To: Design
Subject: Kick-off, perching quadcopter with an inflatable frame

A university robotics laboratory wants an untethered quadcopter whose frame is inflated instead of rigid. Its students fly close to walls and pipes, and rigid frames break there. They also want the robot to land on a rail and stay there with its motors off. We expect to build ten a year.

**Flight**
- Ready to fly, it weighs at most 1.4 kg and carries 0.2 kg of instruments.
- Thrust is at least 2.5 times the loaded weight.
- It hovers for five minutes on a 14.8 V four-cell lithium polymer pack, the type that the laboratory charges.
- At the firmest setting, an arm bends no more than 8° under full thrust. For experiments, its stiffness can be halved in flight.

**Contact**
- After hitting a wall at 2.5 m/s it needs new propellers at most.
- It perches on level round rails of 55 to 80 mm diameter, holds for an hour without power, and lets go within 5 s of the command.
- It also stands on a flat floor.

**Equipment that it must carry**
- The laboratory's flight controller, a closed case of 81.5 x 50 x 15.5 mm.
- Its companion computer, a board of 85.6 x 56.5 mm with M2.5 holes on 58 x 49 mm.

**Size and surroundings**
- It travels assembled in a case that measures 400 x 400 x 180 mm inside.
- It flies indoors, in dry rooms.

**Building and repair**
- The laboratory has plain workshop machines and can order small lots outside.
- Students must be able to replace a motor with hand tools, without soldering and without opening the frame.
- Parts and labour should stay below 1,500 euros a robot.

The pilot needs a way to stop all motors by radio.

---

**What the numbers ask for**

At the limits of the brief the robot weighs 1.6 kg loaded, or 15.7 N. Two and a half times that is 39 N, so each rotor must give 10 N. That thrust, at the end of a soft arm, is the frame's main load. A wall at 2.5 m/s adds 5 J (½ x 1.6 kg x 2.5²), which the arms should take by bending.

**One air chamber or four**

Four separate arm bladders would limit a puncture to one arm, but they need four fittings and four hoses, and unequal pressures would tilt the rotors unequally. I choose one cross-shaped chamber with one fitting at its centre. A puncture then brings the robot down. The flight controller therefore lands it as soon as the frame has lost 15 kPa with its valve shut, and a net must keep people out of its flying space, because a large tear leaves no time to land.

Stitches leak and welded film stretches, so two layers share the work. A sewn sleeve of 0.3 mm woven nylon carries the pressure. Inside it lies a heat-sealed bladder of 0.25 mm polyurethane film, cut 8 % oversize so that it only seals.

**How fat an arm must be**

The motors stand 152 mm from the centre, and the arms bend about 60 mm out, where they leave their cradles. Full thrust therefore bends the root with 10 N x 92 mm = 0.92 N m. An inflated tube starts to wrinkle at half of π p r³. With an 18 mm sewn radius (17.7 inside) and 207 kPa, that is 1.8 N m. A 12 mm tube would wrinkle at 0.5 N m, well below full thrust.

At 69 kPa the root folds completely at 1.2 N m, which still exceeds 0.92. Less the 15 kPa that start a landing, it folds at 0.94 N m, only 2 % above full thrust. So 69 kPa is the soft setting, at which the flight controller must still be set to allow less than 10 N a rotor, and 207 kPa the normal one. I estimate 15° and 6° of bend.

The radius of 152 mm comes from the chassis. The blades sweep 63 mm and pass the computer's corner by about 9 mm in plan. With the motors 25 mm further in, they would sweep over that corner.

**Fixing rigid things to soft arms**

The frame's centre is held between two plates 50 mm apart. Each root lies in a cradle under one cable tie. If the centre acts as the pivot, the tie takes 10 x 152 / 53 = 29 N, and it is rated at 180 N.

Each motor sits on a printed nylon mount with a rubber lining, held by one 4.8 mm tie. The tube is pinched to 14 mm radius there and swells on both sides, so the mount can't creep along it. A damaged motor comes off with its mount: cut the tie and pull the plug.

**Gripping a rail without power**

A motor-driven claw with rigid jaws is the obvious alternative. Jaws curved for an 80 mm rail leave 12.5 mm of play on each side of a 55 mm one, and they need a gear that locks. Steel measuring tape does better. Wound backward once on an 8 mm rod, it is stable both straight and coiled. A rail that flattens its camber makes it snap round.

Each of the two fingers has three nested tapes of 170 x 25 x 0.12 mm. The middle 38 mm is strapped down, which leaves 66 mm free at each end. Drawn tight, an end reaches about 157° round from the top of a 55 mm rail and about 113° round an 80 mm one. Both pass the widest point at 90°. Tapes 120 mm long would stop at about 79° on the larger rail and slip off.

To let go, a bladder above the tapes straightens them. At 83 kPa its 385 mm² section, centred 8.3 mm above the tapes, gives 0.26 N m. I estimate the tapes' resistance at 0.12 to 0.21 N m. Before a perch the pump sucks the bladder flat, so that the tapes have no air to push out. The fingers also serve as skids. They touch a floor along two lines only 40 mm apart, so on them alone a push from the side would tip the robot easily. Four feet, level with the fingers' undersides, therefore stand 82 mm out to the sides, about as far as the fingers reach fore and aft. They keep 22 mm from the rail's middle line, where even an 80 mm rail has fallen away by 6.8 mm, and the battery slides out between them.

**Where the weight goes**

On the top plate the 315 g pack would lie about 128 mm higher and raise the centre of gravity by some 35 mm, which would make the robot easier to tip on a floor and harder to hold on a rail. It therefore lies in a bay under the frame and slides out sideways. The bay, the four cradles, the four feet and a shelf for the air supply form one part, the grasper plate, sintered from PA12 powder. Within 1,500 euros a robot, ten a year can't pay for a mould, and printing gives the hollow bay and the cradles in one piece.

Most of the electronics sit above the frame, on and between two plates of 1.6 mm FR4 on brass spacers. Board shops rout FR4 in small lots without tooling, and it doesn't short the boards that lie on it.

**Rotors and current**

A 2207 motor of 2,450 rpm/V gives 0.0039 N m per ampere. At 26 A that is 0.10 N m, its rated torque, which I expect to give 10 N on a 5 x 4 inch three-blade propeller. The propeller sits directly on the shaft, and two ball bearings carry it.

Four motors draw 104 A at full thrust. The 3.3 Ah, 50C pack gives 165 A, but the XT60 plug carries only 60 A steadily. The flight controller limits full thrust to 30 s.

**Air on board**

Changing stiffness in flight needs a pump. A 250 kPa diaphragm pump works through four solenoid valves on one drilled aluminium manifold. A relief valve opens at 220 kPa on the frame's side, and the frame is proofed at 250 kPa, the most that the pump gives. The fingers are filled to 110 kPa at most, but if their sensor or the controller fails, the pump can drive them on toward 250. A second relief valve therefore opens at 130 kPa on their side, and they are proofed at 160. Suction only presses it shut. With all valves off, frame and fingers keep their pressure.

**Leads and hoses that move**

Three leads hang in a loop from each speed controller to its motor, so the arm can bend. Each finger's hose runs through an eye on the grasper plate. Beyond it lies a free loop of 170 mm, which follows the finger's end as it curls.

**Building and opening it**

The bladders are sealed and leak-tested before any cloth is sewn round them. The air supply, the fingers and then the frame go on the grasper plate. The lower plate, with its speed controllers already tied underneath, is screwed down over the frame. The boards, the top plate, the motors and the battery follow. Changing the frame means taking out the flight controller and the computer and lifting the distribution board, because they cover three of the four frame screws. I accept that for a low deck.

**Check against the brief**

- Mass: to be weighed; I estimate 1.16 kg against 1.4.
- Payload and thrust: 40 N over 13.3 N is 3.0 times, for 30 s at most, to be tested on a thrust stand. The 0.2 kg is meant for the grasper plate, which has no dedicated seat or strap for it yet; one must be drawn.
- Hover: to be tested. At an estimated 22 A, 80 % of the pack lasts 7 minutes, and about 5½ with the payload.
- Arm bend and halved stiffness: to be tested; 6° and 15° are estimates.
- Wall at 2.5 m/s: to be tested. The blades reach 3 to 11 mm past the arm tips toward a flat wall, depending on the heading, so propellers will be lost. At 3.6 N m each, two arms would fold by some 40° to take the 5 J, which can swing blades over the computer; a guard for it must be worked out first.
- Perching for an hour on 55 to 80 mm: to be tested. The 80 mm rail is the weak case, and the moment that the tapes hold there has still to be worked out.
- Release in 5 s: to be tested; I estimate 3 s.
- Standing on a floor: met on a level one. A push from the side has to tip the robot over its feet, 82 mm out, where the fingers alone would give it 20 mm.
- Flight controller and computer: met; both fit in the 35 mm between the plates, the case taking 18.5 with its pads and the computer 20.2, though the computer's end sticks out.
- Case: met, 342 mm square over the turning blades and 151 mm high, against 400 and 180.
- Dry rooms: met; the boards are open and would not stand rain.
- Motor change: met with one tie and one plug, if spare motors are kept ready on lined mounts with their plugs soldered on. The lining covers the motor's screws. These spares must be added to the parts list.
- Radio stop: met through the receiver; pulling the battery plug cuts everything.
- Cost: not costed; parts and labour must be added up against the 1,500 euros before release. Measuring tape, stock drone parts, routed board and printed nylon without moulds all serve it.
- Making: met with sawing, drilling, tapping, soldering, sewing and heat-sealing; printed and routed parts come in small lots from outside.

Two weak spots remain. No fuse protects the motors' path, since it would stop all four at once. A short there could start a fire, so the leads still need edge guards in the lower plate's windows. With an arm bent up 15°, I estimate only 6.5 mm between the blades and the regulator, which must move further from that rotor.

For the laboratory: we won't release the robot until the landing on lost pressure and the soft setting's thrust limit are set in its flight controller and the fingers have passed their proof test, and it mustn't fly before the net hangs.

design.py (build123d, millimetres) builds the pieces and their assembly, and ends with product, the parts list, where each made piece names the folder of its shop programs. Its other words: bodies: what moves as one, the first standing still; joins: how the copies of a body hold; joints: a tree, each at 0 in the pose drawn; cables: drawn only; order: each copy with the way it comes from, and how far; show: about six seconds of the product at work; limbs: a latch, tab or flap that bends as part of its piece; yearly: how many are made in a year; spec: the ratings, loads, sizes and flows of such a product; drives: what moves each axis; tools: tool points with their payload; balances: it walks, flies, swims or balances. Part 1 of 3:

FILE: design.py
"""A quadcopter with an inflatable fabric frame and a tape-spring grasper for perching."""
import functools
import math

from build123d import *


UP = (Align.CENTER, Align.CENTER, Align.MIN)
DOWN = (Align.CENTER, Align.CENTER, Align.MAX)

# Soft goods
CLOTH_T = 0.3  # woven nylon
LINER_T = 0.25  # polyurethane-coated nylon
FILM_T = 0.25
SEAM_W = 10  # cloth outside the frame's double row of stitches, which runs along the foot of the tube
WELD_W = 5  # a bladder's heat seal: it is sealed inside out and turned before it goes into its sleeve, so the seal lies inside
FILM_EASE = 1.08  # a bladder is cut this much larger than its sleeve: the cloth carries the pressure, the film only seals
PORT_D, SKIN_PORT_D = 5.2, 9.6  # an M5 air connector clamps the film alone; the skin's hole slips over its hexagon afterwards
SEAL_ID, SEAL_OD, SEAL_T, SEAL_SQUEEZE = 4.8, 10, 1.5, 0.3  # rubber washer inside each bladder
CONNECTOR_STUD, FITTING_STUD = 5.3, 4
STRAP_T = 1

# Grasper: two fingers side by side along x, which are also the landing skids
FINGER_W = 38
FINGER_Y = FINGER_W / 2 + STRAP_T + 0.1
TAPE_L, TAPE_W, TAPE_T = 170, 25, 0.12  # 25 mm steel measuring tape, long enough to hook well under the perch
TAPE_R = 26  # the camber that it is sold with, heat-set; convex side down
TAPE_ROD_D, TAPE_SET_MINUTES, TAPE_COIL_R = 8, 30, (12, 21)  # wound backward on this rod it yields, and from then on also rests in a coil of that radius
TAPE_STEP = 0.15  # from one nested tape to the next, with the adhesive film between them
TAPE_BOND_L = 30  # the film binds the tapes to each other and to the pouch in the middle, where they never bend
TAPES = 3
PERCH_D = 55
POUCH_L, POUCH_HALF = TAPE_L - TAPE_W + 2.5, 12.9  # its straight stretch and half its width; the round ends let the tapes slip 1 on each other as they coil
FINGER_STRAP_W = 38  # all that is held flat; the rest of the finger is free to coil
GRIP_L, GRIP_W, GRIP_T = 63, 22, 1
GRIP_X = (FINGER_STRAP_W + GRIP_L) / 2 + 0.5  # a strip on each side of the strap, so that the finger can't slide in it
SKIN_R = TAPE_R + 0.15 + LINER_T + CLOTH_T  # outside of the lower skin
CAMBER_Z = SKIN_R + GRIP_T  # centre of the camber
POUCH_RISE = (TAPES - 1) * TAPE_STEP  # room for the further tapes
SEAM_Z = 5.1  # where the two liners meet
FLANGE_TOP = SEAM_Z + LINER_T + CLOTH_T
STITCH_HALF, FOLD_GAP, FOLD_R = 14.6, 0.1, 0.5
BLADDER_HALF = FINGER_W / 2 - CLOTH_T
HEM_HALF, HEM_GAP = BLADDER_HALF - FOLD_R, 0.05  # the upper skin's edge lies under the fold
BLADDER_FLOOR, BLADDER_T = FLANGE_TOP + HEM_GAP + CLOTH_T, 4 * FILM_T + 2 * FOLD_GAP
BLADDER_SEAL_Z, BLADDER_ROOF = BLADDER_FLOOR + BLADDER_T / 2, BLADDER_FLOOR + BLADDER_T
FINGER_TOP = BLADDER_ROOF + CLOTH_T
BREATHER_L, BREATHER_W, BREATHER_T = 160, 10, 0.5  # open mesh inside the bladder: it keeps a way to the connector until the last air is out
BREATHER_SLOT = (14, 2.4)  # under the connector's bore, and out past its nut
FINGER_PORT_Z, DOME_R = BLADDER_FLOOR + FILM_T + BREATHER_T + CONNECTOR_STUD, 6.5  # film and skin rise over the connector's nut
FINGER_PORT_X = 70
CREASE_X, CREASE_Z, FINGER_CURL = 40, 2.7, 130  # its height is that of the tapes' neutral plane
PERCH_CURL = round(180 - 2 * math.degrees(math.atan((PERCH_D / 2 + CREASE_Z) / CREASE_X)))
# Each layer of the tapes' trough: half width of its hollow, radius and centre of its camber, underside of its seam, and thickness
TROUGH_LAYERS = {
    "lower skin": (POUCH_HALF, SKIN_R, CAMBER_Z, SEAM_Z - LINER_T - CLOTH_T, CLOTH_T),
    "lower liner": (POUCH_HALF - CLOTH_T, SKIN_R - CLOTH_T, CAMBER_Z, SEAM_Z - LINER_T, LINER_T),
    "upper liner": (POUCH_HALF - CLOTH_T - 2 * LINER_T, TAPE_R, CAMBER_Z + POUCH_RISE, SEAM_Z, LINER_T),
}

# Battery, and the grasper plate that carries it in a bay between the frame and the fingers
BATTERY_W, BATTERY_L, BATTERY_H, CELLS, WRAP_T = 42, 104, 34, 4, 0.4  # it lies across the robot
STRAP_Z, STRAP_W = 9, 12  # one strap round the bay and both ends of the pack
GRASPER_T, EAR_L, SPOKE_W, HEAD_SINK = 4, 6, 18, 1.8
BAY_WALL, BAY_PLAY, BAY_HEADROOM, SOLE_T = 2, 0.3, 1.5, 3  # two foam pads fill the headroom, and keep the pack off the screws in the roof
BAY_HALF, BAY_L = BATTERY_W / 2 + BAY_PLAY + BAY_WALL, BATTERY_L - 0.4  # the pack stands proud, so that its strap presses on it
BAY_WINDOW, BAY_WINDOW_PITCH = (22, 13), 30
SHELF_X, SHELF_W = -89, 44  # the air supply's shelf, behind the bay
RIB_T, RIB_H, RIB_X = 6, 5, 37  # from each spoke up to its cradle
EYE_X, EYE_Y, EYE_Z, EYE_L, EYE_D = 42, 12, 3.1, 4, 4.2
FOOT_Y, FOOT_L, FOOT_T, FOOT_BAR = 82, 8, 6, 3  # four feet, about as far out to the sides as the fingers reach fore and aft
FOOT_ROOT, FOOT_X = (30, 46, 54), BAY_HALF - 1 + FOOT_T / 2  # each springs from a bar along the bay's upper edge, clear of the pack and its strap

# Inflatable frame, with its arms along its own x and y
ARM_ANGLES = (45, 135, 225, 315)
MOTOR_R = 152  # a mount can be tied on anywhere along its arm; further in, its propeller would meet the chassis
ARM_L, FLAT_ARM_L = 204, 205
ROOT_R, TIP_R, TUBE_R = 18, 15.5, 14  # of the tube as sewn, at its root and near its tip, and where the motor tie pinches it
TAPER = (88, 126)  # where the sewn tube goes from the first to the second
TIE_FLAP = 2.2  # what the seam flap takes up under the motor tie, where it is gathered in a pleat
CROTCH_R = 11  # of the stitches between two arms; sewn so, the centre swells to 52 at 207 kPa
HUB_H = 25  # half the height of the centre, which leans on each of the two plates with 15 to 45 N
ARM_ROOT = 60  # the arms bend where they leave their cradles
# The robot flies at 207 kPa, where 10 N of thrust bends an arm 6 degrees; at the softest setting, 69 kPa, it bends it 15.
# The root folds at 1.2 N m at 69 kPa, against 0.92 N m of full thrust. The flight controller doesn't arm below 69 kPa, and allows over 10 N only from 138.
ARM_FLEX = (-6, 15)
# Rows of the tube: place along the arm, half width, half height
TUBE_ROWS = [(0, 30, 26), (10, 28, 25.2), (21, 24, 22.2), (33, 19, 18.6), (44, ROOT_R, ROOT_R), (TAPER[0], ROOT_R, ROOT_R), (114, 17.2, 17.2),
             (MOTOR_R - 12, TUBE_R, TUBE_R), (MOTOR_R + 11, TUBE_R, TUBE_R), (171, 16.3, 14.4), (178, 19.8, 13.4), (184, 22.6, 10.6), (189, 23.9, 6.2), (193, 24.3, 1.8)]
# Edge of the seam flap: from the crotch to the tie, and from the tie to the shoulder of the tip
FLAP_INNER = [(32, ROOT_R + SEAM_W), (60, ROOT_R + SEAM_W), (92, 29), (109, 28.5), (122, 24.5), (135, 19.2), (MOTOR_R - 4, TUBE_R + TIE_FLAP)]
FLAP_OUTER = [(MOTOR_R + 4, TUBE_R + TIE_FLAP), (166, 18.2), (175, 23), (184, 29.5)]
TIP_HALF, TIP_HOLLOW = 31, 2  # the tip ends in two points, and the air draws its middle back
# Where the flap looks narrow, the rest of its width stands in a pleat
PLEAT_H, PLEAT_W, PLEAT_CREST_R = SEAM_W / 2, 1.6, 100
PLEAT_MIDDLE, PLEAT_ENDS = (MOTOR_R, TUBE_R + 1.1), ((127, 19), (176, 21.5))
PUCKERS = (66, 75, 85, 94, 104, 113)  # the flaps gather as the tube swells
TIP_PUCKERS = (-20, -10, 0, 10, 20)
PUCKER_R = 3.2
CRADLE_X, CRADLE_L, CRADLE_T, CRADLE_FOOT, CRADLE_HALF = 53, 10, 2.5, 14, ROOT_R + SEAM_W + 0.3  # each arm's root is tied into a cradle on the grasper plate

# Heights
FRAME_SPACER_L, DECK_SPACER_L, SPACER_AF = 2 * HUB_H, 35, 5.5
PLATE_T = 1.6
BATTERY_Z = FINGER_TOP + SOLE_T + STRAP_T  # it lies on the fingers' two straps
GRASPER_Z = BATTERY_Z + BATTERY_H + BAY_HEADROOM
GRASPER_TOP = GRASPER_Z + GRASPER_T
FRAME_Z = GRASPER_TOP + HUB_H
LOWER_Z = GRASPER_TOP + FRAME_SPACER_L
DECK_Z = LOWER_Z + PLATE_T
TOP_Z = DECK_Z + DECK_SPACER_L
ROOF_Z = TOP_Z + PLATE_T

# Motor mount, its rubber lining and its tie
MOUNT_D, MOUNT_TOP, MOUNT_T = 29, 22, 3
LINING_T, LINING_W, LINING_CORNER = 1, 34.5, 0.5
SADDLE_T, SADDLE_L, SADDLE_FOOT = 1.5, 20, PLEAT_H + 0.2  # its feet stand on the pleats, which key it against rolling; the tube swells on both sides, so that it can't creep
SADDLE_R = TUBE_R + LINING_T + SADDLE_T
WIDE_TIE_W, WIDE_TIE_T, TUNNEL_MOUTH = 4.8, 1.3, 10
TIE_W, TIE_T = 3.6, 1.2
SMALL_TIE_W, SMALL_TIE_T = 2.5, 1
LEAD_D = 1.6

# 2207 outrunner
BELL_D, BELL_H, STUD_D, STUD_L = 27.9, 19.2, 5, 13
BASE_D, BASE_T, MOTOR_PCD = 25, 3.5, 16  # four M3
STATOR_D, STATOR_H, STATOR_Z, TEETH, POLES = 22, 7, 6.3, 12, 14
BEARING_ID, BEARING_OD, BEARING_W, BEARING_Z = 4, 9, 4, (1.6, 11)  # 684
BEARING_TUBE_D = 10.4
RING_Z, RING_H, RING_T = 4.6, 10, 0.9

# 5 x 4 inch propeller; rows: radius, chord, blade angle, thickness, sweep, rise
PROP_HUB_D, PROP_HUB_H, BLADES = 13, 6.5, 3
BLADE_ROWS = [(4.5, 6.5, 36, 2.2, 0, 0), (12, 9.5, 36, 1.8, 0, 0), (22, 14.5, 32, 1.5, 0.4, 0.2), (33, 16.5, 26, 1.3, 0.7, 0.5), (45, 14, 20, 1.1, 0.5, 0.9), (56, 9.5, 16, 0.9, -0.4, 1.3), (63.3, 4, 14, 0.6, -1.6, 1.6)]
PROP_ANGLES = (83, 82, 33, 7)
PROP_HANDS = (1, -1, 1, -1)  # 1 turns anticlockwise, seen from above

# Chassis plates
PLATE_X, PLATE_Y, TAB_Y, TAB_X, SHOULDER_X = 90, 59, 28.5, 56, 27
TAB_CHAMFER = 4
RIM_W = 2  # plated border
ROUTER_R = 1
M3_HOLE, M25_HOLE = 3.2, 2.7
CORNERS = ((1, 1), (-1, 1), (-1, -1), (1, -1))
DECK_SPACERS = [(46 * i, 32 * j) for i, j in CORNERS]
SPARE_HOLES = [(32 * i, 46.5 * j) for i, j in CORNERS]
FRAME_SPACER_R = 46
FRAME_SPACERS = [(FRAME_SPACER_R, 0), (0, FRAME_SPACER_R), (-FRAME_SPACER_R, 0), (0, -FRAME_SPACER_R)]  # in the crotches
RIMMED_WINDOW = (0, 41.5, 30, 11)
TAB_SLOT_Y, TAB_SLOT_W = 17, 3.2
MIDDLE_SLOTS, SLOT_EYE = ((0, 36, 1.8), (9, 25, 1.4), (-9, 25, 1.4)), (4, 3)  # y, length and width; each ends in two eyes
# Openings of the top plate: x, y, length, width, angle, corner radius
TOP_OPENINGS = [(*RIMMED_WINDOW, 0, 1.5), (0, -46, 30, 10, 0, 1), (-45, 0, 10, 30, 0, 1), (45, 0, 10, 30, 0, 1),
                *[(68 * i, TAB_SLOT_Y * j, 28, TAB_SLOT_W, 0, 1.5) for i, j in CORNERS],
                *[(33 * i, 33 * j, 7, 9, 45 * i * j, 1) for i, j in CORNERS],
                *[(0, y, length, width, 0, 0.6) for y, length, width in MIDDLE_SLOTS],
                *[(i * (length - SLOT_EYE[0]) / 2, y, *SLOT_EYE, 0, 1.4) for y, length, width in MIDDLE_SLOTS for i in (1, -1)]]
# Bare lands of the top plate, which is a rigid frame's and carries no current here
MOTOR_LANDS = [(26 * i, 25.5 * j) for i, j in CORNERS]
CORNER_LANDS = [(38.5 * i, 38.5 * j) for i, j in CORNERS]
BATTERY_LAND = (-11, -36)
CONNECTOR_HOLE = 10
LEAD_WINDOWS = [(-34, 31, 14, 14, 0, 3), (-34, -33, 12, 8, 0, 3), (32, 35, 14, 14, 0, 3)]  # leads pass the lower plate here

# What stands between the plates
FC_AT, FC_L, FC_W, FC_H, FC_WALL = (-48, -3.5, 180), 81.5, 50, 15.5, 1.2  # Pixhawk, with its servo rail toward the middle
FC_SOCKETS = [(x, y) for x in (35, 27, 11, 3, -5) for y in (-16, 16)]
PAD_L, PAD_T, PAD_R = 14, 3, 2
FC_PADS = [(FC_AT[0] + 32 * i, FC_AT[1] + 14 * j) for i, j in CORNERS]
PDB_AT, PDB_L, PDB_PITCH = (-6, 40), 36, 30.5  # distribution board
PDB_HOLES = [(PDB_PITCH / 2 * i, PDB_PITCH / 2 * j) for i, j in CORNERS]
# Its lands, plus and minus: the battery's, each speed controller's and the two regulators'
PDB_LANDS = {"battery": ((0, -13), (8, -13)), 1: ((14, 8), (14, 3)), 2: ((-14, 8), (-14, 3)), 3: ((-14, -3), (-14, -8)), 4: ((14, -3), (14, -8)),
             "regulator": ((3, 13), (8, 13)), "pump": ((-8, 13), (-3, 13))}
LAND_D, LAND_T = 4, 0.4
NUT_H = 2.4  # four screws, each locked to the lower plate by a nut, are its studs
RECEIVER_AT, RECEIVER = (6, -34), (24, 12, 6)

# Computer: its outer end sticks out under the top plate, a little aslant
PC_AT, PC_L, PC_W = (104, -8, -8), 85.6, 56.5
PC_HOLES = [(-3.5 - 58 * i, 24.5 * j) for i in (0, 1) for j in (1, -1)]  # 58 x 49, from the board's outer end
SLEEVE_L = 3  # of its spacers; so low, its power plug passes under propeller 1
PC_Z = DECK_Z + SLEEVE_L
NOSE_L, NOSE_X = 46, 66  # the lower plate runs on under the computer, from its tab's end
JACK_X, JACK_Z, DC_PLUG_L = -19, PLATE_T + 5, 14
PC_UART = (-16, -25.8)  # pins 6, 8 and 10 of its Raspberry Pi 40-pin header: ground, TX and RX

# Speed controllers, under the lower plate; their motor leads leave toward the angle
ESC_L, ESC_W, ESC_H, SLEEVE_T = 30, 14, 6.5, 0.4
ESC_PLACES = [(20, 49, 90), (-74, 31, 175), (-73, -4, 240), (68, -8, -55)]
ESC_TIE_X = -6
MR30, PLUG_NOSE = (8, 11.4, 5.2), 6  # motor plugs
BOOT_ROWS = [(0, 13.4, 6), (5, 13, 5.8), (10, 9.6, 4.4), (15, 5.6, 2.4)]  # the heat-shrink boot over each: place, width and height

# Air supply, on and under the grasper plate's shelf
PUMP_X, PUMP_Y, PUMP_MOTOR_D, PUMP_MOTOR_L, PUMP_HEAD_D, PUMP_HEAD_L = -36.5, 3, 22, 31, 24, 19
PUMP_PAD_Y, PUMP_PAD_L, PUMP_PAD_W, PUMP_PAD_T, PUMP_PAD_SQUEEZE = -12, 20, 12, 2, 0.6
PUMP_DROP = PUMP_PAD_T - PUMP_PAD_SQUEEZE + PUMP_MOTOR_D / 2  # of its axis, under the shelf
PUMP_TIES, PUMP_PORTS = (-7, -16), (-5, 5)
PUMP_KPA = 250  # the most that it gives; the frame is proofed at this, well over its relief valve's setting
DRIVER_X, DRIVER_L, DRIVER_W, DRIVER_BOSS_D, DRIVER_BOSS_H = -70, 42, 34, 5.6, 4  # the pump's regulator hangs face down
DRIVER_HOLE, DRIVER_PILOT = 2.4, 1.8
DRIVER_HOLES = [(17 * i, 13 * j) for i, j in CORNERS]
DRIVER_PLUGS = {"battery": (-8, -13), "pump": (7, -13), "valves": (17.5, 0), "signal": (0, 13)}
MANIFOLD_AT, MANIFOLD = (-74, 0, -90), (60, 25, 10)  # from flat bar: valves on top, hoses and sensors round its edge
VALVE_PITCH, VALVE_PORT_Y, VALVE_SCREW_Y, VALVE_BODY, VALVE_H = 10, 5, 10, (9.6, 25, 8), 20
VALVE_X = {name: (k - 1.5) * VALVE_PITCH for k, name in enumerate(("frame", "dump", "finger", "suction"))}
VALVE_PORTS, VALVE_SCREWS = ([(x, side * y) for x in VALVE_X.values() for side in (1, -1)] for y in (VALVE_PORT_Y, VALVE_SCREW_Y))
EXHAUST, EXHAUST_HOLE = (VALVE_X["dump"], VALVE_PORT_Y), 5  # this port runs through, over a hole in the shelf
RING_BORE, RING_CORD, RING_SQUEEZE = 2, 1, 0.2  # an O-ring round each port, in a recess of the valve
VALVE_PORT_D, VALVE_SCREW_L, VALVE_TAP_L, VALVE_DRILL_L = 1.5, 12, 5, 6.5  # M2
GALLERY_D, MOUTH_Z, MOUTH_TAP_L, MOUTH_DRILL_L = 3, MANIFOLD[2] / 2, 5.5, 7.5  # each mouth is M5
# Mouths in the two ends: which end, which row of ports, and the length of the gallery behind it
END_MOUTHS = {"inlet": (-1, -1, 36), "frame sensor": (-1, 1, 20), "intake": (1, -1, 16), "finger sensor": (1, 1, 30)}
SIDE_MOUTHS = {"frame": -2 * VALVE_PITCH, "relief": -VALVE_PITCH, "finger relief": 0, "finger 1": VALVE_PITCH, "finger 2": 2 * VALVE_PITCH}
MANIFOLD_SCREWS = ((-VALVE_PITCH, 0), (VALVE_PITCH, 0))  # M3
FITTING_AF, FITTING_HEX, SENSOR_D, SENSOR_L = 7, 3, 8, 14
BARB_D, BARB_L, HOSE_D = 3.2, 7, 4  # for 4 x 2.5 tube

# What lies on and beside the top plate
BEC_AT, BEC_ANGLE, BEC_L, BEC_W, BEC_H = (68.5, -14), 112, 58, 28, 10.5
BEC_TIE_AT, BEC_TIE_ANGLE = (70, -8), 9
HARNESS_TIE_X, HARNESS_Y, HARNESS_D = 79, 23.5, 5  # the computer's two taped leads are tied down on the plate's corner
PLUG_AT, PLUG_ANGLE, XT60 = (-11, -66), 25, (16, 15.6, 8.2)  # where the two XT60 halves meet
MODULE_L, MODULE_W, MODULE_H, MODULE_TIES, MODULE_EAR_L = 30, 18, XT60[2] + 2 * SLEEVE_T, (-5, 5), 24
MODULE_X, MODULE_PLUG_L = MODULE_L / 2 + 1, 8  # the module's half of the plug lies inside its sleeve
BALANCE_AT, BALANCE_SHELL = (-54, -55), (20, 12, 5.6)
DOT_D, DOT_T, DOT_ROOT = 8, 2, (-30, -48)  # the balance plug sticks to a hook-and-loop dot on an ear of the lower plate, clear of propeller 3
SWITCH_AT, SWITCH_ANGLE, SWITCH_D, SWITCH_L = (-14, -27), 14, 7, 19
JUMPER_AT, JUMPER_ANGLE = (27, -38), -20


def block(x0, x1, y0, y1, z0, z1, mode=Mode.ADD):
    with Locations(((x0 + x1) / 2, (y0 + y1) / 2, (z0 + z1) / 2)):
        Box(abs(x1 - x0), abs(y1 - y0), abs(z1 - z0), mode=mode)


def post(x, y, z0, z1, d, mode=Mode.ADD):
    with Locations((x, y, min(z0, z1))):
        Cylinder(d / 2, abs(z1 - z0), align=UP, mode=mode)


def rod(start, way, d, length, mode=Mode.ADD):
    with Locations(Plane(start, z_dir=way)):
        Cylinder(d / 2, length, align=UP, mode=mode)


def barb(x, y, z):
    """A hose tail for 4 x 2.5 tube, standing on z."""
    post(x, y, z, z + BARB_L / 2, BARB_D - 0.4)
    with Locations((x, y, z + BARB_L / 2)):
        Cone(BARB_D / 2 + 0.1, BARB_D / 2 - 0.3, BARB_L / 2, align=UP)


# ---------------------------------------------------------------- inflatable frame


def smooth(rows, count):
    """Rows at even steps along a curve that passes through the given ones without overshoot."""
    steps = [math.dist(a, b) for a, b in zip(rows, rows[1:])]
    rates = [[(v - u) / h for u, v in zip(a, b)] for a, b, h in zip(rows, rows[1:], steps)]
    slopes = [rates[0], *([2 * p * q / (p + q) if p * q > 0 else 0 for p, q in zip(a, b)] for a, b in zip(rates, rates[1:])), rates[-1]]
    out = []
    for i in range(count):
        s, k = i * sum(steps) / (count - 1), 0
        while k < len(steps) - 1 and s > steps[k]:
            s, k = s - steps[k], k + 1
        t, h = s / steps[k], steps[k]
        out.append([(1 + 2 * t) * (1 - t) ** 2 * a + t * (1 - t) ** 2 * h * p + t * t * (3 - 2 * t) * b + t * t * (t - 1) * h * q
                    for a, b, p, q in zip(rows[k], rows[k + 1], slopes[k], slopes[k + 1])])
    return out


def half_ellipse(x, y, a, h):
    return Face(Wire([Edge.make_ellipse(a, h, Plane((x, y, 0), (0, 1, 0), (1, 0, 0)), 0, 180), Edge.make_line((x, y - a, 0), (x, y + a, 0))]))


def tube_rows(inset):
    """The tube's rows, moved inward by inset."""
    rows, out = smooth(TUBE_ROWS, 44), []
    for k, (x, a, h) in enumerate(rows):
        before, after = rows[max(k - 1, 0)], rows[min(k + 1, len(rows) - 1)]
        steep = [math.hypot(1, (after[i] - before[i]) / (after[0] - before[0])) for i in (1, 2)]
        out.append((x - inset * (k == len(rows) - 1), a - inset * steep[0], h - inset * steep[1]))
    return out


@functools.cache
def tube(inset):
    """The upper half of one arm's tube, with the centre flattened."""
    with BuildPart() as arm:
        loft([half_ellipse(x, 0, a, h) for x, a, h in tube_rows(inset)])
        split(bisect_by=Plane.XY.offset(HUB_H - inset), keep=Keep.BOTTOM)
    return arm.part


def pleats(inset):
    """The fold that each flap stands in beside the motor, so that the seam keeps its full allowance."""
    with BuildLine() as foot:
        for tip, way in zip(PLEAT_ENDS, (-1, 1)):
            TangentArc(PLEAT_MIDDLE, tip, tangent=(way, 0))
    with BuildPart() as folds:
        with BuildSketch():
            SlotArc(foot.wire(), PLEAT_W - 2 * inset)
            mirror(about=Plane.XZ)
        extrude(amount=PLEAT_H, both=True)
        rod((PLEAT_MIDDLE[0], -ARM_L, PLEAT_H - PLEAT_CREST_R), (0, 1, 0), 2 * (PLEAT_CREST_R - inset), 2 * ARM_L, Mode.INTERSECT)
    return folds.solids()


def flap_outline(inset=0):
    """One arm with its seam flaps and flared tip, mitred at the centre."""
    inner = [(x, y - inset) for x, y in FLAP_INNER]
    outer = [(x, y - inset) for x, y in FLAP_OUTER]
    corner = (ARM_L - inset, TIP_HALF - inset)
    crotch = (inner[0][1] + 1.2,) * 2
    with BuildSketch() as outline:
        with BuildLine():
            Line((0, 0), crotch)
            Spline(crotch, inner[0], tangents=((1, -1), (1, 0)))
            Spline(*inner, tangents=((1, 0), (1, 0)))
            Line(inner[-1], outer[0])
            Spline(*outer, tangents=((1, 0), (1, 0.7)))
            Line(outer[-1], corner)
            mirror(about=Plane.XZ)
            ThreePointArc(corner, (corner[0] - TIP_HOLLOW, 0), (corner[0], -corner[1]))
        make_face()
    return outline.sketch


def weld_edge(inset=0):
    """The opening that one arm of the bladder has inside its turned-in seal."""
    edge = [(x, a - WELD_W - inset) for x, a, h in tube_rows(CLOTH_T) if x < TUBE_ROWS[-1][0] - WELD_W]
    with BuildSketch() as outline:
        with BuildLine():
            Line((0, 0), edge[0])
            Spline(*edge)
            Line(edge[-1], (edge[-1][0], 0))
            mirror(about=Plane.XZ)
        make_face()
    return outline.sketch


def mitre():
    """The quarter of the cross that belongs to one arm."""
    with BuildSketch() as quarter:
        Polygon((0, 0), (ARM_L, -ARM_L), (ARM_L, ARM_L), align=None)
    return quarter.sketch


def puckers(inset):
    """Small gathers in the flaps, which grow toward the edge."""
    roots = [((x, side * (ROOT_R + 0.5), -PUCKER_R - 0.2), (0.12 * (-1) ** k, side, 0.15), 14) for k, x in enumerate(PUCKERS) for side in (1, -1)]
    roots += [((TUBE_ROWS[-1][0] + 0.8, y, -PUCKER_R - 0.2), (1, y / 90, 0.2), 13) for y in TIP_PUCKERS]
    return [Solid.make_cylinder(PUCKER_R - inset, length, Plane(start, x_dir=(way[1], -way[0], 0), z_dir=way)) for start, way, length in roots]


def crossed(arm):
    """Four mitred arms as one cross."""
    with BuildPart() as cross:
        with PolarLocations(0, 4):
            add(arm)
    return cross.part


@functools.cache
def sleeve_half():
    with BuildPart() as gathers:  # the sealed edge of the cloth closes them
        add(puckers(CLOTH_T))
        extrude(flap_outline(CLOTH_T), amount=HUB_H, both=True, mode=Mode.INTERSECT)
    with BuildPart() as arm:
        extrude(flap_outline(), amount=CLOTH_T)
        add([tube(0), *pleats(0), *puckers(0)])
        add([tube(CLOTH_T), *pleats(CLOTH_T), gathers.part], mode=Mode.SUBTRACT)
        extrude(flap_outline(), amount=2 * HUB_H, mode=Mode.INTERSECT)
    return crossed(arm.part)


def bladder_room(inset=0):
    """The air in the upper half of one arm."""
    with BuildPart() as room:
        add(tube(CLOTH_T + FILM_T))
        split(bisect_by=Plane.XY.offset(FILM_T), keep=Keep.TOP)
        with BuildSketch(Plane.XY.offset(2 * FILM_T)):
            add(weld_edge(inset))
        extrude(amount=-4)
    return room.part


@functools.cache
def bladder_half():
    """It lies on the sleeve all round."""
    with BuildPart() as arm:
        add(tube(CLOTH_T))
        add(bladder_room(), mode=Mode.SUBTRACT)
        extrude(mitre(), amount=2 * HUB_H, both=True, mode=Mode.INTERSECT)
    return crossed(arm.part)


def make_frame_upper_skin():
    """Cut flat, sewn flat and shaped by the air inside."""
    with BuildPart() as skin:
        add(sleeve_half())
        post(0, 0, 0, 2 * HUB_H, SKIN_PORT_D, Mode.SUBTRACT)
    return skin.part


def make_frame_lower_skin():
    with BuildPart() as skin:
        add(mirror(sleeve_half(), about=Plane.XY, mode=Mode.PRIVATE))
    return skin.part


def make_frame_upper_film():
    with BuildPart() as film:
        add(bladder_half())
        post(0, 0, 0, 2 * HUB_H, PORT_D, Mode.SUBTRACT)
    return film.part


def make_frame_lower_film():
    with BuildPart() as film:
        add(mirror(bladder_half(), about=Plane.XY, mode=Mode.PRIVATE))
    return film.part


def fitting_base(flats, stud):
    """The hexagon and the M5 stud of an air fitting, which stands on z = 0."""
    with BuildPart() as base:
        with BuildSketch():
            RegularPolygon(flats / 2, 6, major_radius=False)
        extrude(amount=FITTING_HEX)
        post(0, 0, 0, -stud, 5)
        chamfer(base.edges().group_by(Axis.Z)[0], 0.4)
    return base.part


def hose_fitting(flats, stud):
    with BuildPart() as connector:
        add(fitting_base(flats, stud))
        barb(0, 0, FITTING_HEX)
        post(0, 0, -stud, FITTING_HEX + BARB_L, 1.6, Mode.SUBTRACT)
    return connector.part


def make_connector_seal():
    """It grips the stud, and the nut squeezes it by a fifth against the inside of the bladder."""
    return ring(SEAL_ID, SEAL_OD, 0, SEAL_T)


# ---------------------------------------------------------------- grasper


def finger_outline(half):
    with BuildSketch() as outline:
        SlotCenterToCenter(POUCH_L, 2 * half)
    return outline.sketch


def slab(half, z0, z1, radius=0):
    """The finger's outline at that half width, from z0 to z1, with its edges rounded."""
    with BuildPart() as layer:
        with BuildSketch(Plane.XY.offset(z0)):
            add(finger_outline(half))
        extrude(amount=z1 - z0)
        if radius:
            fillet(layer.edges().filter_by(Plane.XY), radius)
    return layer.part


def trough(layer, inset):
    """The room inside a layer's cambered outer face, moved inward by inset."""
    half, radius, centre, flange, thickness = TROUGH_LAYERS[layer]
    with BuildPart() as room:
        add(slab(half - inset, 0, flange + thickness))
        rod((-TAPE_L, 0, centre), (1, 0, 0), 2 * (radius - inset), 2 * TAPE_L, Mode.INTERSECT)
    return room.part


def trough_layer(layer):
    half, radius, centre, flange, thickness = TROUGH_LAYERS[layer]
    with BuildPart() as sheet:
        add([trough(layer, 0), slab(FINGER_W / 2, flange, flange + thickness)])
        add(trough(layer, thickness), mode=Mode.SUBTRACT)
    return sheet.part


def dome(inset):
    """The bladder's outer face over the connector, moved inward by inset."""
    foot, top = BLADDER_ROOF - FILM_T - FOLD_GAP / 2, FINGER_PORT_Z - inset
    radius = DOME_R - inset * math.tan(math.radians(22.5))
    with BuildPart() as rise:
        with Locations((FINGER_PORT_X, 0, foot)):
            Cone(radius + top - foot, radius, top - foot, align=UP)
    return rise.part


def finger_bladder_room(inset=0):
    """The room between the two films: inside their turned-in seal, in the fold on each side of it, and over the connector."""
    floor, roof, fold = BLADDER_FLOOR + FILM_T, BLADDER_ROOF - FILM_T, BLADDER_HALF - FILM_T - FOLD_GAP
    with BuildPart() as room:
        add(slab(BLADDER_HALF - WELD_W - inset, floor, roof))
        add([slab(fold, floor, floor + FOLD_GAP), slab(fold, roof - FOLD_GAP, roof), dome(FILM_T)])
    return room.part


def finger_film(keep):
    with BuildPart() as film:
        add([slab(BLADDER_HALF, BLADDER_FLOOR, BLADDER_ROOF, FOLD_R), dome(0)])
        add(finger_bladder_room(), mode=Mode.SUBTRACT)
        post(FINGER_PORT_X, 0, BLADDER_ROOF, FINGER_PORT_Z, PORT_D, Mode.SUBTRACT)
        split(bisect_by=Plane.XY.offset(BLADDER_SEAL_Z), keep=keep)
    return film.part


def finger_sleeve_room():
    """The room under the upper skin, from the liner up."""
    with BuildPart() as room:
        add([slab(STITCH_HALF - CLOTH_T, FLANGE_TOP - CLOTH_T, BLADDER_FLOOR), slab(BLADDER_HALF, BLADDER_FLOOR, BLADDER_ROOF, FOLD_R), dome(0)])
    return room.part


def make_finger_lower_skin():
    return trough_layer("lower skin")


def make_finger_lower_liner():
    return trough_layer("lower liner")


def make_finger_upper_liner():
    return trough_layer("upper liner")


def make_finger_lower_film():
    return finger_film(Keep.BOTTOM)


def make_finger_upper_film():
    return finger_film(Keep.TOP)


def make_finger_breather():
    with BuildPart() as breather:
        with BuildSketch():
            SlotOverall(BREATHER_L, BREATHER_W)
            with Locations((FINGER_PORT_X, 0)):
                SlotOverall(*BREATHER_SLOT, mode=Mode.SUBTRACT)
        extrude(amount=BREATHER_T)
    return breather.part


def make_finger_upper_skin():
    """It is 48 wide between the stitches, and gathered at its ends."""
    with BuildPart() as skin:
        add(slab(HEM_HALF, FLANGE_TOP - CLOTH_T, FLANGE_TOP))
        add(slab(STITCH_HALF, FLANGE_TOP, FLANGE_TOP + HEM_GAP))
        add([slab(FINGER_W / 2, FLANGE_TOP + HEM_GAP, FINGER_TOP, FOLD_R + CLOTH_T), dome(-CLOTH_T)])
        add(finger_sleeve_room(), mode=Mode.SUBTRACT)
        post(FINGER_PORT_X, 0, FINGER_TOP, FINGER_PORT_Z + CLOTH_T, SKIN_PORT_D, Mode.SUBTRACT)
    return skin.part


def cambered_strip(length, width, thickness, radius, round_ends=True):
    """A strip that is curved across its width to that inner radius; its lowest line lies on z = 0."""
    half = width / 2 / (radius + thickness / 2)
    with BuildPart() as strip:
        with BuildSketch(Plane.YZ):
            with Locations((0, radius + thickness)):
                Circle(radius + thickness)
                Circle(radius, mode=Mode.SUBTRACT)
                Polygon((0, 0), (-2 * radius * math.tan(half), -2 * radius), (2 * radius * math.tan(half), -2 * radius), align=None, mode=Mode.INTERSECT)
        extrude(amount=length / 2, both=True)
        if round_ends:
            with BuildSketch():
                SlotOverall(length, 2 * (radius + thickness / 2) * math.sin(half) + 0.1)
            extrude(amount=radius, mode=Mode.INTERSECT)
    return strip.part


def make_tape_spring():
    """Its last operation, by hand, winds it backward on the rod, which makes it stable when coiled as well."""
    return cambered_strip(TAPE_L, TAPE_W, TAPE_T, TAPE_R)


def make_grip_strip():
    return cambered_strip(GRIP_L, GRIP_W, GRIP_T, SKIN_R)


def taut(corner, radius, centre=0):
    """Edges of a band that is drawn from the corner, on the right, round a circle on the middle line to the same corner on the left."""
    x, z = corner[0], corner[1] - centre
    side = -1 if z < 0 else 1
    lean = math.atan2(x, abs(z)) - math.acos(radius / math.hypot(x, z))
    touch = (radius * math.sin(lean), centre + side * radius * math.cos(lean))
    ThreePointArc(touch, (0, centre + side * radius), (-touch[0], touch[1]))
    Line(corner, touch)
    Line((-x, corner[1]), (-touch[0], touch[1]))


def tied_tube(half, above, below):
    """What a tie encloses round an arm: the flaps to that half width, and above and below them (height of the corner, radius)."""
    with BuildSketch() as loop:
        with BuildLine():
            for z, radius in (above, below):
                taut((half, z), radius)
            for x in (half, -half):
                Line((x, above[0]), (x, below[0]))
        make_face()
    return loop.sketch


def battery_bay():
    """A tunnel under the plate, open at both ends. Its floor is two soles, one for each finger's strap."""
    height, inside = GRASPER_Z - FINGER_TOP, BAY_HALF - BAY_WALL
    with BuildPart() as bay:
        with BuildSketch(Plane.XZ):  # its edges fall back, so that a filled finger has room beside the strap
            half = [(inside - 1, -height), (BAY_HALF, SOLE_T - height), (BAY_HALF, 0)]
            Polygon(*half, *[(-x, z) for x, z in reversed(half)], align=None)
            with Locations((0, SOLE_T - height)):
                Rectangle(2 * inside, height, align=(Align.CENTER, Align.MIN), mode=Mode.SUBTRACT)
        extrude(amount=BAY_L / 2, both=True)
        with BuildSketch(Plane.XY.offset(-height)):
            Rectangle(FINGER_STRAP_W + 2, 2 * FINGER_Y - FINGER_W)  # both straps pass between the soles
            with GridLocations(0, 2 * FINGER_Y + FINGER_W + BATTERY_L, 1, 2):
                Rectangle(4 * BAY_HALF, BATTERY_L)
            with GridLocations(0, 2 * FINGER_Y, 1, 2):
                RectangleRounded(FINGER_STRAP_W - 12, FINGER_W - 20, 4)
        extrude(amount=SOLE_T, mode=Mode.SUBTRACT)
        with BuildSketch(Plane.YZ):
            with Locations((0, -BAY_WINDOW[1] / 2 - GRASPER_T)):
                with GridLocations(BAY_WINDOW_PITCH, 0, 3, 1):
                    RectangleRounded(*BAY_WINDOW, 4)
        extrude(amount=BAY_HALF, both=True, mode=Mode.SUBTRACT)
        chamfer([e for e in bay.edges().filter_by(Axis.Z) if abs(abs(e.center().X) - inside) < 0.01 and abs(e.center().Y) > BAY_L / 2 - 0.01], 0.8)  # leads the pack in
    return bay.part


def make_grasper_plate():
    """It holds the frame above, in four cradles that keep the arms square to the chassis, and the fingers below, on the floor of the battery's bay.
    A shelf behind the bay carries the air supply, and a foot at each of the bay's corners steadies the robot on a floor."""
    with BuildPart() as cradle:  # about the arm's axis, with a shelf under each flap
        with BuildSketch(Plane.YZ):
            Circle(ROOT_R + CRADLE_T)
            Rectangle(2 * CRADLE_HALF, 2 * (CLOTH_T + CRADLE_T))
            Rectangle(CRADLE_FOOT, HUB_H, align=(Align.CENTER, Align.MAX))
            Circle(ROOT_R, mode=Mode.SUBTRACT)
            with Locations((0, -CLOTH_T)):
                Rectangle(4 * ROOT_R, 2 * ROOT_R, align=(Align.CENTER, Align.MIN), mode=Mode.SUBTRACT)
        extrude(amount=CRADLE_L / 2, both=True)
        with BuildSketch(Plane.XZ):  # a rib along its spoke
            Polygon((RIB_X - CRADLE_X, -HUB_H), (-CRADLE_L / 2, -HUB_H), (-CRADLE_L / 2, RIB_H - HUB_H), align=None)
        extrude(amount=RIB_T / 2, both=True)
    with BuildPart() as tunnel:  # for the root tie
        with BuildSketch(Plane.YZ):
            Circle(ROOT_R + CRADLE_T + TIE_T + 0.4)
            Circle(ROOT_R + CRADLE_T, mode=Mode.SUBTRACT)
            Rectangle(4 * ROOT_R, ROOT_R, mode=Mode.SUBTRACT)
        extrude(amount=TIE_W / 2 + 0.5, both=True)
    with BuildPart() as plate:
        with BuildSketch():
            Rectangle(2 * BAY_HALF, BAY_L)
            RectangleRounded(-SHELF_X, SHELF_W, 2, align=(Align.MAX, Align.CENTER))
            RectangleRounded(FRAME_SPACER_R + EAR_L, 2 * EYE_Y + EYE_D + 4, 4, align=(Align.MIN, Align.CENTER))
            for angle in ARM_ANGLES[:2]:
                Rectangle(2 * CRADLE_X + CRADLE_L, SPOKE_W, rotation=angle)
            with Locations(*FRAME_SPACERS, *MANIFOLD_HOLES):
                Circle(1.7, mode=Mode.SUBTRACT)
            with Locations(placed(*MANIFOLD_AT, *EXHAUST)):
                Circle(EXHAUST_HOLE / 2, mode=Mode.SUBTRACT)
            with Locations(*[(PUMP_X + side * (PUMP_MOTOR_D + TIE_T + 0.4) / 2, y) for side in (1, -1) for y in PUMP_TIES]):
                Rectangle(TIE_T + 0.4, TIE_W + 1, mode=Mode.SUBTRACT)
        extrude(amount=GRASPER_T)
        add(battery_bay())
        with Locations((0, 0, GRASPER_T + HUB_H)):
            with PolarLocations(CRADLE_X, 4, ARM_ANGLES[0]):
                add(cradle.part)
                add(tunnel.part, mode=Mode.SUBTRACT)
        with BuildSketch(Plane.YZ.offset(EYE_X)):
            with Locations(*[(side * EYE_Y, GRASPER_T + EYE_Z) for side in (1, -1)]):
                Circle(EYE_D / 2 + 1.5)
                Rectangle(EYE_D + 3, EYE_D, align=(Align.CENTER, Align.MAX))
                Circle(EYE_D / 2, mode=Mode.SUBTRACT)
        extrude(amount=EYE_L / 2, both=True)
        for side in (1, -1):  # the feet end level with the fingers' undersides
            with BuildSketch(Plane.YZ.offset(side * FOOT_X)):
                Polygon((FOOT_ROOT[0], GRASPER_T), (FOOT_ROOT[0], -FOOT_BAR), (FOOT_ROOT[1], -FOOT_BAR),
                        (FOOT_Y - FOOT_L / 2, -GRASPER_Z), (FOOT_Y + FOOT_L / 2, -GRASPER_Z), (FOOT_ROOT[2], GRASPER_T), align=None)
                mirror(about=Plane.YZ)
            extrude(amount=FOOT_T / 2, both=True)
        for x, y in FRAME_SPACERS:  # the heads lie below the surface, clear of the pack and the pump
            post(x, y, 0, HEAD_SINK, 6.5, Mode.SUBTRACT)
        for x, y in DRIVER_SCREWS:
            post(x, y, -DRIVER_BOSS_H, 0, DRIVER_BOSS_D)
            post(x, y, -DRIVER_BOSS_H, GRASPER_T - 1.5, DRIVER_PILOT, Mode.SUBTRACT)
    return plate.part


def make_finger_strap():
    """Round the finger and its sole: it takes the air's pull and the perch's, and no hole is made in the cloth. Under it the air passes in the tapes' camber."""
    top, corner = FINGER_TOP + SOLE_T, (FINGER_W / 2, SEAM_Z - LINER_T - CLOTH_T)
    with BuildSketch() as loop:
        with BuildLine():
            taut(corner, SKIN_R, CAMBER_Z)
            Polyline(corner, (corner[0], top), (-corner[0], top), (-corner[0], corner[1]))
        make_face()
    with BuildPart() as strap:
        with BuildSketch(Plane.YZ):
            add(loop.sketch)
            offset(amount=STRAP_T)
            add(loop.sketch, mode=Mode.SUBTRACT)
        extrude(amount=FINGER_STRAP_W / 2, both=True)
    return strap.part


# ---------------------------------------------------------------- motor mount, motor and propeller


def make_motor_mount():
    """Its origin lies on the arm's axis, which runs along x."""
    with BuildPart() as mount:
        with BuildSketch(Plane.YZ):
            with BuildLine():  # the saddle narrows up into the disc
                flank = ThreePointArc((SADDLE_R - 0.4, SADDLE_FOOT), (SADDLE_R - 2.5, 12), (SADDLE_R - 6.5, MOUNT_TOP - MOUNT_T))
                Polyline(flank @ 1, (0, MOUNT_TOP - MOUNT_T), (0, SADDLE_FOOT), flank @ 0)
            make_face()
            mirror(about=Plane.YZ)
        extrude(amount=SADDLE_L / 2, both=True)
        post(0, 0, MOUNT_TOP - MOUNT_T, MOUNT_TOP, MOUNT_D)
        chamfer(mount.faces().sort_by(Axis.Z)[-1].edges(), 0.5)
        with BuildSketch(Plane.YZ):  # tunnel for the tie
            Circle(SADDLE_R + WIDE_TIE_T + 0.3)
            with GridLocations(2 * SADDLE_R, 0, 2, 1):  # square mouths, so that its roof has no feather edge
                Rectangle(TUNNEL_MOUTH, 2 * (MOUNT_TOP - MOUNT_T))
            Circle(SADDLE_R, mode=Mode.SUBTRACT)
        extrude(amount=WIDE_TIE_W / 2 + 0.3, both=True, mode=Mode.SUBTRACT)
        rod((-MOUNT_D, 0, 0), (1, 0, 0), 2 * (TUBE_R + LINING_T), 2 * MOUNT_D, Mode.SUBTRACT)
        with PolarLocations(MOTOR_PCD / 2, 4, 45):  # motor face: four M3 on a 16 mm circle
            post(0, 0, 0, MOUNT_TOP, 3.4, Mode.SUBTRACT)
            post(0, 0, 0, MOUNT_TOP - MOUNT_T, 6.4, Mode.SUBTRACT)
        post(0, 0, MOUNT_TOP - 1.5, MOUNT_TOP, 7, Mode.SUBTRACT)  # room for the shaft's end
    return mount.part


def make_mount_lining():
    """Non-slip rubber, stuck into the saddle over the motor screws."""
    return cambered_strip(SADDLE_L, LINING_W, LINING_T, TUBE_R, round_ends=False)


def cable_tie(loop, width, thickness, head_at, head_angle):
    """A tie drawn tight round the loop, which lies in the YZ plane, with its tail cut off."""
    with BuildPart() as tie:
        with BuildSketch(Plane.YZ):
            add(loop)
            offset(amount=thickness)
        extrude(amount=width / 2, both=True)
        with Locations(Location((0, *head_at), (head_angle, 0, 0))):
            Box(1.6 * width, 1.6 * width, 1.1 * width, align=DOWN)
            with Locations((0, 0, -1.1 * width)):
                Box(width, thickness, 0.6, align=DOWN)
        with BuildSketch(Plane.YZ):
            add(loop)
        extrude(amount=width, both=True, mode=Mode.SUBTRACT)
    return tie.part


def make_mount_tie():
    with BuildSketch() as loop:
        with BuildLine():
            CenterArc((0, 0), SADDLE_R, 0, 180)
            EllipticalCenterArc((0, 0), SADDLE_R, TUBE_R, start_angle=180, arc_size=180)
        make_face()
    return cable_tie(loop.sketch, WIDE_TIE_W, WIDE_TIE_T, (0, -TUBE_R - 0.1), 0)


def make_root_tie():
    """Over the tube and its flaps, and under the cradle."""
    loop = tied_tube(CRADLE_HALF, (2 * CLOTH_T, ROOT_R), (-CLOTH_T - CRADLE_T, ROOT_R + CRADLE_T))
    return cable_tie(loop, TIE_W, TIE_T, (CRADLE_HALF - 5.4, -9.2), 48)


def make_motor_base():
    with BuildPart() as base:
        with BuildSketch():
            Circle(BASE_D / 2)
            with PolarLocations(BASE_D / 2, 4):
                Circle(5, mode=Mode.SUBTRACT)  # open between the four arms, where the leads leave
        extrude(amount=BASE_T)
        post(0, 0, 0, STATOR_Z, BEARING_TUBE_D + 1.2)
        post(0, 0, 0, BEARING_Z[1] + BEARING_W, BEARING_TUBE_D)
        post(0, 0, 0, BELL_H, BEARING_OD - 1, Mode.SUBTRACT)
        post(0, 0, 0, BEARING_Z[0] + BEARING_W, BEARING_OD, Mode.SUBTRACT)
        post(0, 0, BEARING_Z[1], BELL_H, BEARING_OD, Mode.SUBTRACT)
        with PolarLocations(MOTOR_PCD / 2, 4, 45):
            post(0, 0, 0, BASE_T, 3, Mode.SUBTRACT)
    return base.part


def make_motor_stator():
    with BuildPart() as stator:
        with BuildSketch(Plane.XY.offset(STATOR_Z)):
            Circle(STATOR_D / 2)
            Circle(STATOR_D / 2 - 0.7, mode=Mode.SUBTRACT)
            with PolarLocations(STATOR_D / 2, TEETH, 180 / TEETH):
                Rectangle(3, 1.2, mode=Mode.SUBTRACT)
            with PolarLocations(8.3, TEETH):
                Rectangle(4.8, 1.5)
            Circle(6.2)
            Circle(BEARING_TUBE_D / 2, mode=Mode.SUBTRACT)
        extrude(amount=STATOR_H)
    return stator.part


def make_motor_windings():
    with BuildPart() as coil:
        with BuildSketch(Plane.YZ.offset(6.4)):
            RectangleRounded(3.1, STATOR_H + 2.4, 1.2)
        with BuildSketch(Plane.YZ.offset(10)):
            RectangleRounded(4.4, STATOR_H + 3.2, 1.8)
        loft()
        block(6, 11, -0.75, 0.75, -STATOR_H / 2, STATOR_H / 2, Mode.SUBTRACT)
    with BuildPart() as windings:
        post(0, 0, STATOR_Z - 1.7, STATOR_Z - 0.6, 15)  # the wires that link the coils
        post(0, 0, 0, STATOR_Z, 13.4, Mode.SUBTRACT)
        with Locations((0, 0, STATOR_Z + STATOR_H / 2)):
            with PolarLocations(0, TEETH):
                add(coil.part)
    return windings.part


def make_motor_bearing_outer():
    with BuildPart() as ring:
        post(0, 0, 0, BEARING_W, BEARING_OD)
        post(0, 0, 0, BEARING_W, 5.7, Mode.SUBTRACT)
        for z in (0, BEARING_W - 0.3):  # the shields lie back
            post(0, 0, z, z + 0.3, 7.8, Mode.SUBTRACT)
    return ring.part


def make_motor_bearing_inner():
    with BuildPart() as ring:
        post(0, 0, 0, BEARING_W, 5.6)
        post(0, 0, 0, BEARING_W, BEARING_ID, Mode.SUBTRACT)
    return ring.part


def make_motor_magnet_ring():
    with BuildPart() as ring:
        with BuildSketch(Plane.XY.offset(STATOR_Z)):
            with PolarLocations(STATOR_D / 2 + 1.3, POLES):
                Rectangle(2.1, 4.2)
        extrude(amount=STATOR_H)
        with BuildSketch(Plane.XY.offset(RING_Z)):
            Circle(BELL_D / 2)
            Circle(BELL_D / 2 - RING_T, mode=Mode.SUBTRACT)
        extrude(amount=RING_H)
    return ring.part

def make_motor_bell():
    r, rim, hub = BELL_D / 2, RING_Z + RING_H, BEARING_Z[1] + BEARING_W
    with BuildPart() as bell:
        with BuildSketch(Plane.XZ):
            Polygon((2, hub), (2.7, hub), (2.7, hub + 1), (5, 16.6), (11.4, 16.2), (r - RING_T, rim + 0.6), (r - RING_T, rim), (r, rim), (r, 16.2), (r - 1.4, 17.5),
                    (9.6, 17.6), (9, 18.3), (5.5, 18.5), (5.5, BELL_H), (2, BELL_H), align=None)
        revolve(axis=Axis.Z)
        with BuildSketch(Plane.XY.offset(rim + 1)):  # cooling slots between six spokes
            with PolarLocations(0, 6):
                SlotArc(Edge.make_circle(10.9, start_angle=11, end_angle=49), 1.9)
            with PolarLocations(7.5, 6):
                Circle(0.8)
        extrude(amount=BELL_H, mode=Mode.SUBTRACT)
    return bell.part


def make_motor_shaft():
    with BuildPart() as shaft:
        post(0, 0, 0.3, BELL_H, BEARING_ID)
        post(0, 0, BELL_H, BELL_H + STUD_L, STUD_D)  # M5
        chamfer(shaft.edges().group_by(Axis.Z)[-1], 0.5)
        post(0, 0, BEARING_Z[0] - 0.6, BEARING_Z[0], 5, Mode.SUBTRACT)
        post(0, 0, BEARING_Z[0] - 0.6, BEARING_Z[0], 3.2)  # groove for the clip
    return shaft.part


def make_motor_clip():
    with BuildPart() as clip:
        with BuildSketch():
            Circle(3.4)
            Circle(1.6, mode=Mode.SUBTRACT)
            Polygon((0, 0), (4, -3), (4, 3), align=None, mode=Mode.SUBTRACT)
        extrude(amount=0.6)
    return clip.part


def blade_section(radius, chord, angle, thickness, sweep, rise):
    """An aerofoil across the blade, with its nose toward +y."""
    with BuildSketch(Plane((radius, sweep, PROP_HUB_H / 2 + rise), (0, 1, 0), (1, 0, 0)).rotated((angle, 0, 0))) as foil:
        with BuildLine():
            nose, tail = (chord / 2, 0), (-chord / 2, 0)
            Spline(nose, (0.38 * chord, 0.55 * thickness), (0.15 * chord, 0.8 * thickness), (-0.2 * chord, 0.55 * thickness), tail)
            Spline(tail, (-0.1 * chord, -0.1 * thickness), (0.35 * chord, -0.25 * thickness), nose)
        make_face()
    return foil.sketch.face()


@functools.cache
def make_propeller_ccw():
    with BuildPart() as blade:
        loft([blade_section(*row) for row in BLADE_ROWS])
    with BuildPart() as propeller:
        post(0, 0, 0, PROP_HUB_H, PROP_HUB_D)
        with PolarLocations(0, BLADES):
            add(blade.part)
        post(0, 0, 0, PROP_HUB_H, STUD_D + 0.1, Mode.SUBTRACT)
    return propeller.part


def make_propeller_cw():
    with BuildPart() as propeller:
        add(mirror(make_propeller_ccw(), about=Plane.XZ, mode=Mode.PRIVATE))
    return propeller.part


# ---------------------------------------------------------------- chassis


def placed(x, y, angle, u, v):
    """The point u, v of something that lies at x, y and is turned by angle."""
    c, s = math.cos(math.radians(angle)), math.sin(math.radians(angle))
    return x + u * c - v * s, y + u * s + v * c


MODULE_AT = placed(*PLUG_AT, PLUG_ANGLE, MODULE_X, 0)
MANIFOLD_HOLES = [placed(*MANIFOLD_AT, *at) for at in MANIFOLD_SCREWS]
DRIVER_SCREWS = [placed(DRIVER_X, 0, 90, *at) for at in DRIVER_HOLES]
PC_SCREWS = [placed(*PC_AT, *at) for at in PC_HOLES]
PDB_SCREWS = [placed(*PDB_AT, 0, *at) for at in PDB_HOLES]
TOP_HOLES = [(*at, M3_HOLE) for at in DECK_SPACERS + SPARE_HOLES]
LOWER_HOLES = [(*at, size) for places, size in ((DECK_SPACERS + FRAME_SPACERS + PDB_SCREWS, M3_HOLE), (PC_SCREWS, M25_HOLE)) for at in places]
TIE_SLOT = (SMALL_TIE_W + 1.4, SMALL_TIE_T + 0.8)
LOWER_OPENINGS = [(0, 0, CONNECTOR_HOLE, CONNECTOR_HOLE, 0, 4), *LEAD_WINDOWS,
                  *[(*placed(*at, ESC_TIE_X, side * (ESC_W + SMALL_TIE_T + 0.4) / 2), *TIE_SLOT, at[2], 0.6) for at in ESC_PLACES for side in (1, -1)],
                  *[(*placed(*MODULE_AT, PLUG_ANGLE, x, (MODULE_W + SMALL_TIE_T + 0.4) / 2), *TIE_SLOT, PLUG_ANGLE, 0.6) for x in MODULE_TIES]]


def plate_outline(nose):
    half = [(nose, TAB_Y), (TAB_X, TAB_Y), (SHOULDER_X, PLATE_Y), (-SHOULDER_X, PLATE_Y), (-TAB_X, TAB_Y), (-PLATE_X, TAB_Y)]
    with BuildSketch() as outline:
        Polygon(*half, *[(x, -y) for x, y in reversed(half)], align=None)
        chamfer([v for v in outline.vertices() if round(abs(v.X), 3) in (nose, PLATE_X)], TAB_CHAMFER)
        for places, radius in (((SHOULDER_X,), 16), ((TAB_X,), 7), ((nose, nose - TAB_CHAMFER, PLATE_X, PLATE_X - TAB_CHAMFER), 3)):
            fillet([v for v in outline.vertices() if round(abs(v.X), 3) in places], radius)
    return outline.sketch


def plate_face(outline, openings):
    with BuildSketch() as face:
        add(outline)
        for x, y, length, width, angle, radius in openings:
            with Locations((x, y)):
                RectangleRounded(length, width, radius, rotation=angle, mode=Mode.SUBTRACT)
    return face.sketch


def top_face():
    return plate_face(plate_outline(PLATE_X), TOP_OPENINGS)


def lower_face():
    """The top plate's outline, with a nose under the computer and ears under the power module and the balance plug"""
    with BuildSketch() as outline:
        add(plate_outline(NOSE_X))
        with Locations(placed(*PC_AT, -NOSE_L / 2, 0)):
            RectangleRounded(NOSE_L, PC_W, 3, rotation=PC_AT[2])
        with Locations(placed(*MODULE_AT, PLUG_ANGLE, (MODULE_EAR_L - MODULE_L) / 2, MODULE_W / 2)):
            RectangleRounded(MODULE_EAR_L, 2 * MODULE_W, 2, rotation=PLUG_ANGLE)
        SlotCenterPoint([(a + b) / 2 for a, b in zip(DOT_ROOT, BALANCE_AT)], BALANCE_AT, DOT_D)
        for amount in (ROUTER_R, -ROUTER_R):  # rounds the inside corners
            offset(amount=amount)
    return plate_face(outline.sketch, LOWER_OPENINGS)


def bare_board(face, holes):
    with BuildPart() as board:
        extrude(face, amount=PLATE_T)
        for x, y, d in holes:
            post(x, y, 0, PLATE_T, d, Mode.SUBTRACT)
    return board.part


def make_top_plate():
    return bare_board(top_face(), TOP_HOLES)


def make_lower_plate():
    return bare_board(lower_face(), LOWER_HOLES)


def spacer(length):
    with BuildPart() as pillar:
        post(0, 0, 0, length, 1.18 * SPACER_AF)
        chamfer(pillar.edges().filter_by(GeomType.CIRCLE), 0.08 * SPACER_AF)
        with BuildSketch():
            RegularPolygon(SPACER_AF / 2, 6, major_radius=False, rotation=30)
        extrude(amount=length, mode=Mode.INTERSECT)
        for z in (0, length - 8):
            post(0, 0, z, z + 8, 3, Mode.SUBTRACT)  # M3
    return pillar.part


def make_frame_spacer():
    return spacer(FRAME_SPACER_L)


def make_deck_spacer():
    return spacer(DECK_SPACER_L)


# ---------------------------------------------------------------- power


def make_battery_wrap():
    with BuildPart() as wrap:
        Box(BATTERY_W, BATTERY_L, BATTERY_H, align=UP)
        fillet(wrap.edges(), 2.5)
        offset(amount=-WRAP_T, mode=Mode.SUBTRACT)
        block(-15, 15, -BATTERY_L, 0, 22, 30, Mode.SUBTRACT)  # the leads leave here
    return wrap.part


def make_battery_cells():
    thickness = (BATTERY_H - 2 * WRAP_T) / CELLS
    with BuildPart() as cell:
        Box(BATTERY_W - 2 * WRAP_T, BATTERY_L - 2 * WRAP_T, thickness, align=UP)
        fillet(cell.edges(), 2.2)
    with BuildPart() as cells:
        with Locations(*[(0, 0, WRAP_T + k * thickness) for k in range(CELLS)]):
            add(cell.part)
    return cells.part


def make_battery_strap():
    with BuildPart() as strap:
        with BuildSketch():
            loop = Rectangle(2 * BAY_HALF + 0.1, BATTERY_L)
            offset(amount=STRAP_T)
            add(loop, mode=Mode.SUBTRACT)
        extrude(amount=STRAP_W / 2, both=True)
        block(4 - BAY_HALF, BAY_HALF - 4, -BATTERY_L / 2 - STRAP_T, -BATTERY_L / 2 - 2 * STRAP_T, -STRAP_W / 2, STRAP_W / 2)  # the hook-and-loop lap
    return strap.part


def make_distribution_board():
    with BuildPart() as board:
        with BuildSketch():
            RectangleRounded(PDB_L, PDB_L, 3)
            with Locations(*PDB_HOLES):
                Circle(M3_HOLE / 2, mode=Mode.SUBTRACT)
        extrude(amount=PLATE_T)
        for name, lands in PDB_LANDS.items():
            for x, y in lands:
                post(x, y, PLATE_T, PLATE_T + LAND_T, LAND_D + 2 * (name == "battery"))
    return board.part


def keyed_outline(size, less):
    """The section of an XT60 or MR30 plug: two bevels key it."""
    length, width, height = size
    y, z, bevel = width / 2 - less, height / 2 - less, 0.3 * height
    with BuildSketch(Plane.YZ) as outline:
        Polygon((-y, -z), (y - bevel, -z), (y, -z + bevel), (y, z - bevel), (y - bevel, z), (-y, z), align=None)
    return outline.sketch


def plug_nose(size, pins, pin_d, wall):
    """What a female plug puts into the other half, from x = 0 on."""
    with BuildPart() as nose:
        extrude(keyed_outline(size, wall), amount=PLUG_NOSE)
        for y in pins:
            rod((0, y, 0), (1, 0, 0), pin_d, PLUG_NOSE, Mode.SUBTRACT)
    return nose.part


def male_plug(size, length, pins, pin_d, wall):
    with BuildPart() as plug:
        extrude(keyed_outline(size, 0), amount=length)
        extrude(keyed_outline(size, wall), amount=PLUG_NOSE, mode=Mode.SUBTRACT)
        for y in pins:
            rod((0.5, y, 0), (1, 0, 0), pin_d, PLUG_NOSE)
    return plug.part


# Contacts across the plug, their diameter, and the shroud's wall
XT60_PINS, MR30_PINS = ((-3.6, 3.6), 3.5, 1), ((-3.3, 0, 3.3), 2, 0.6)
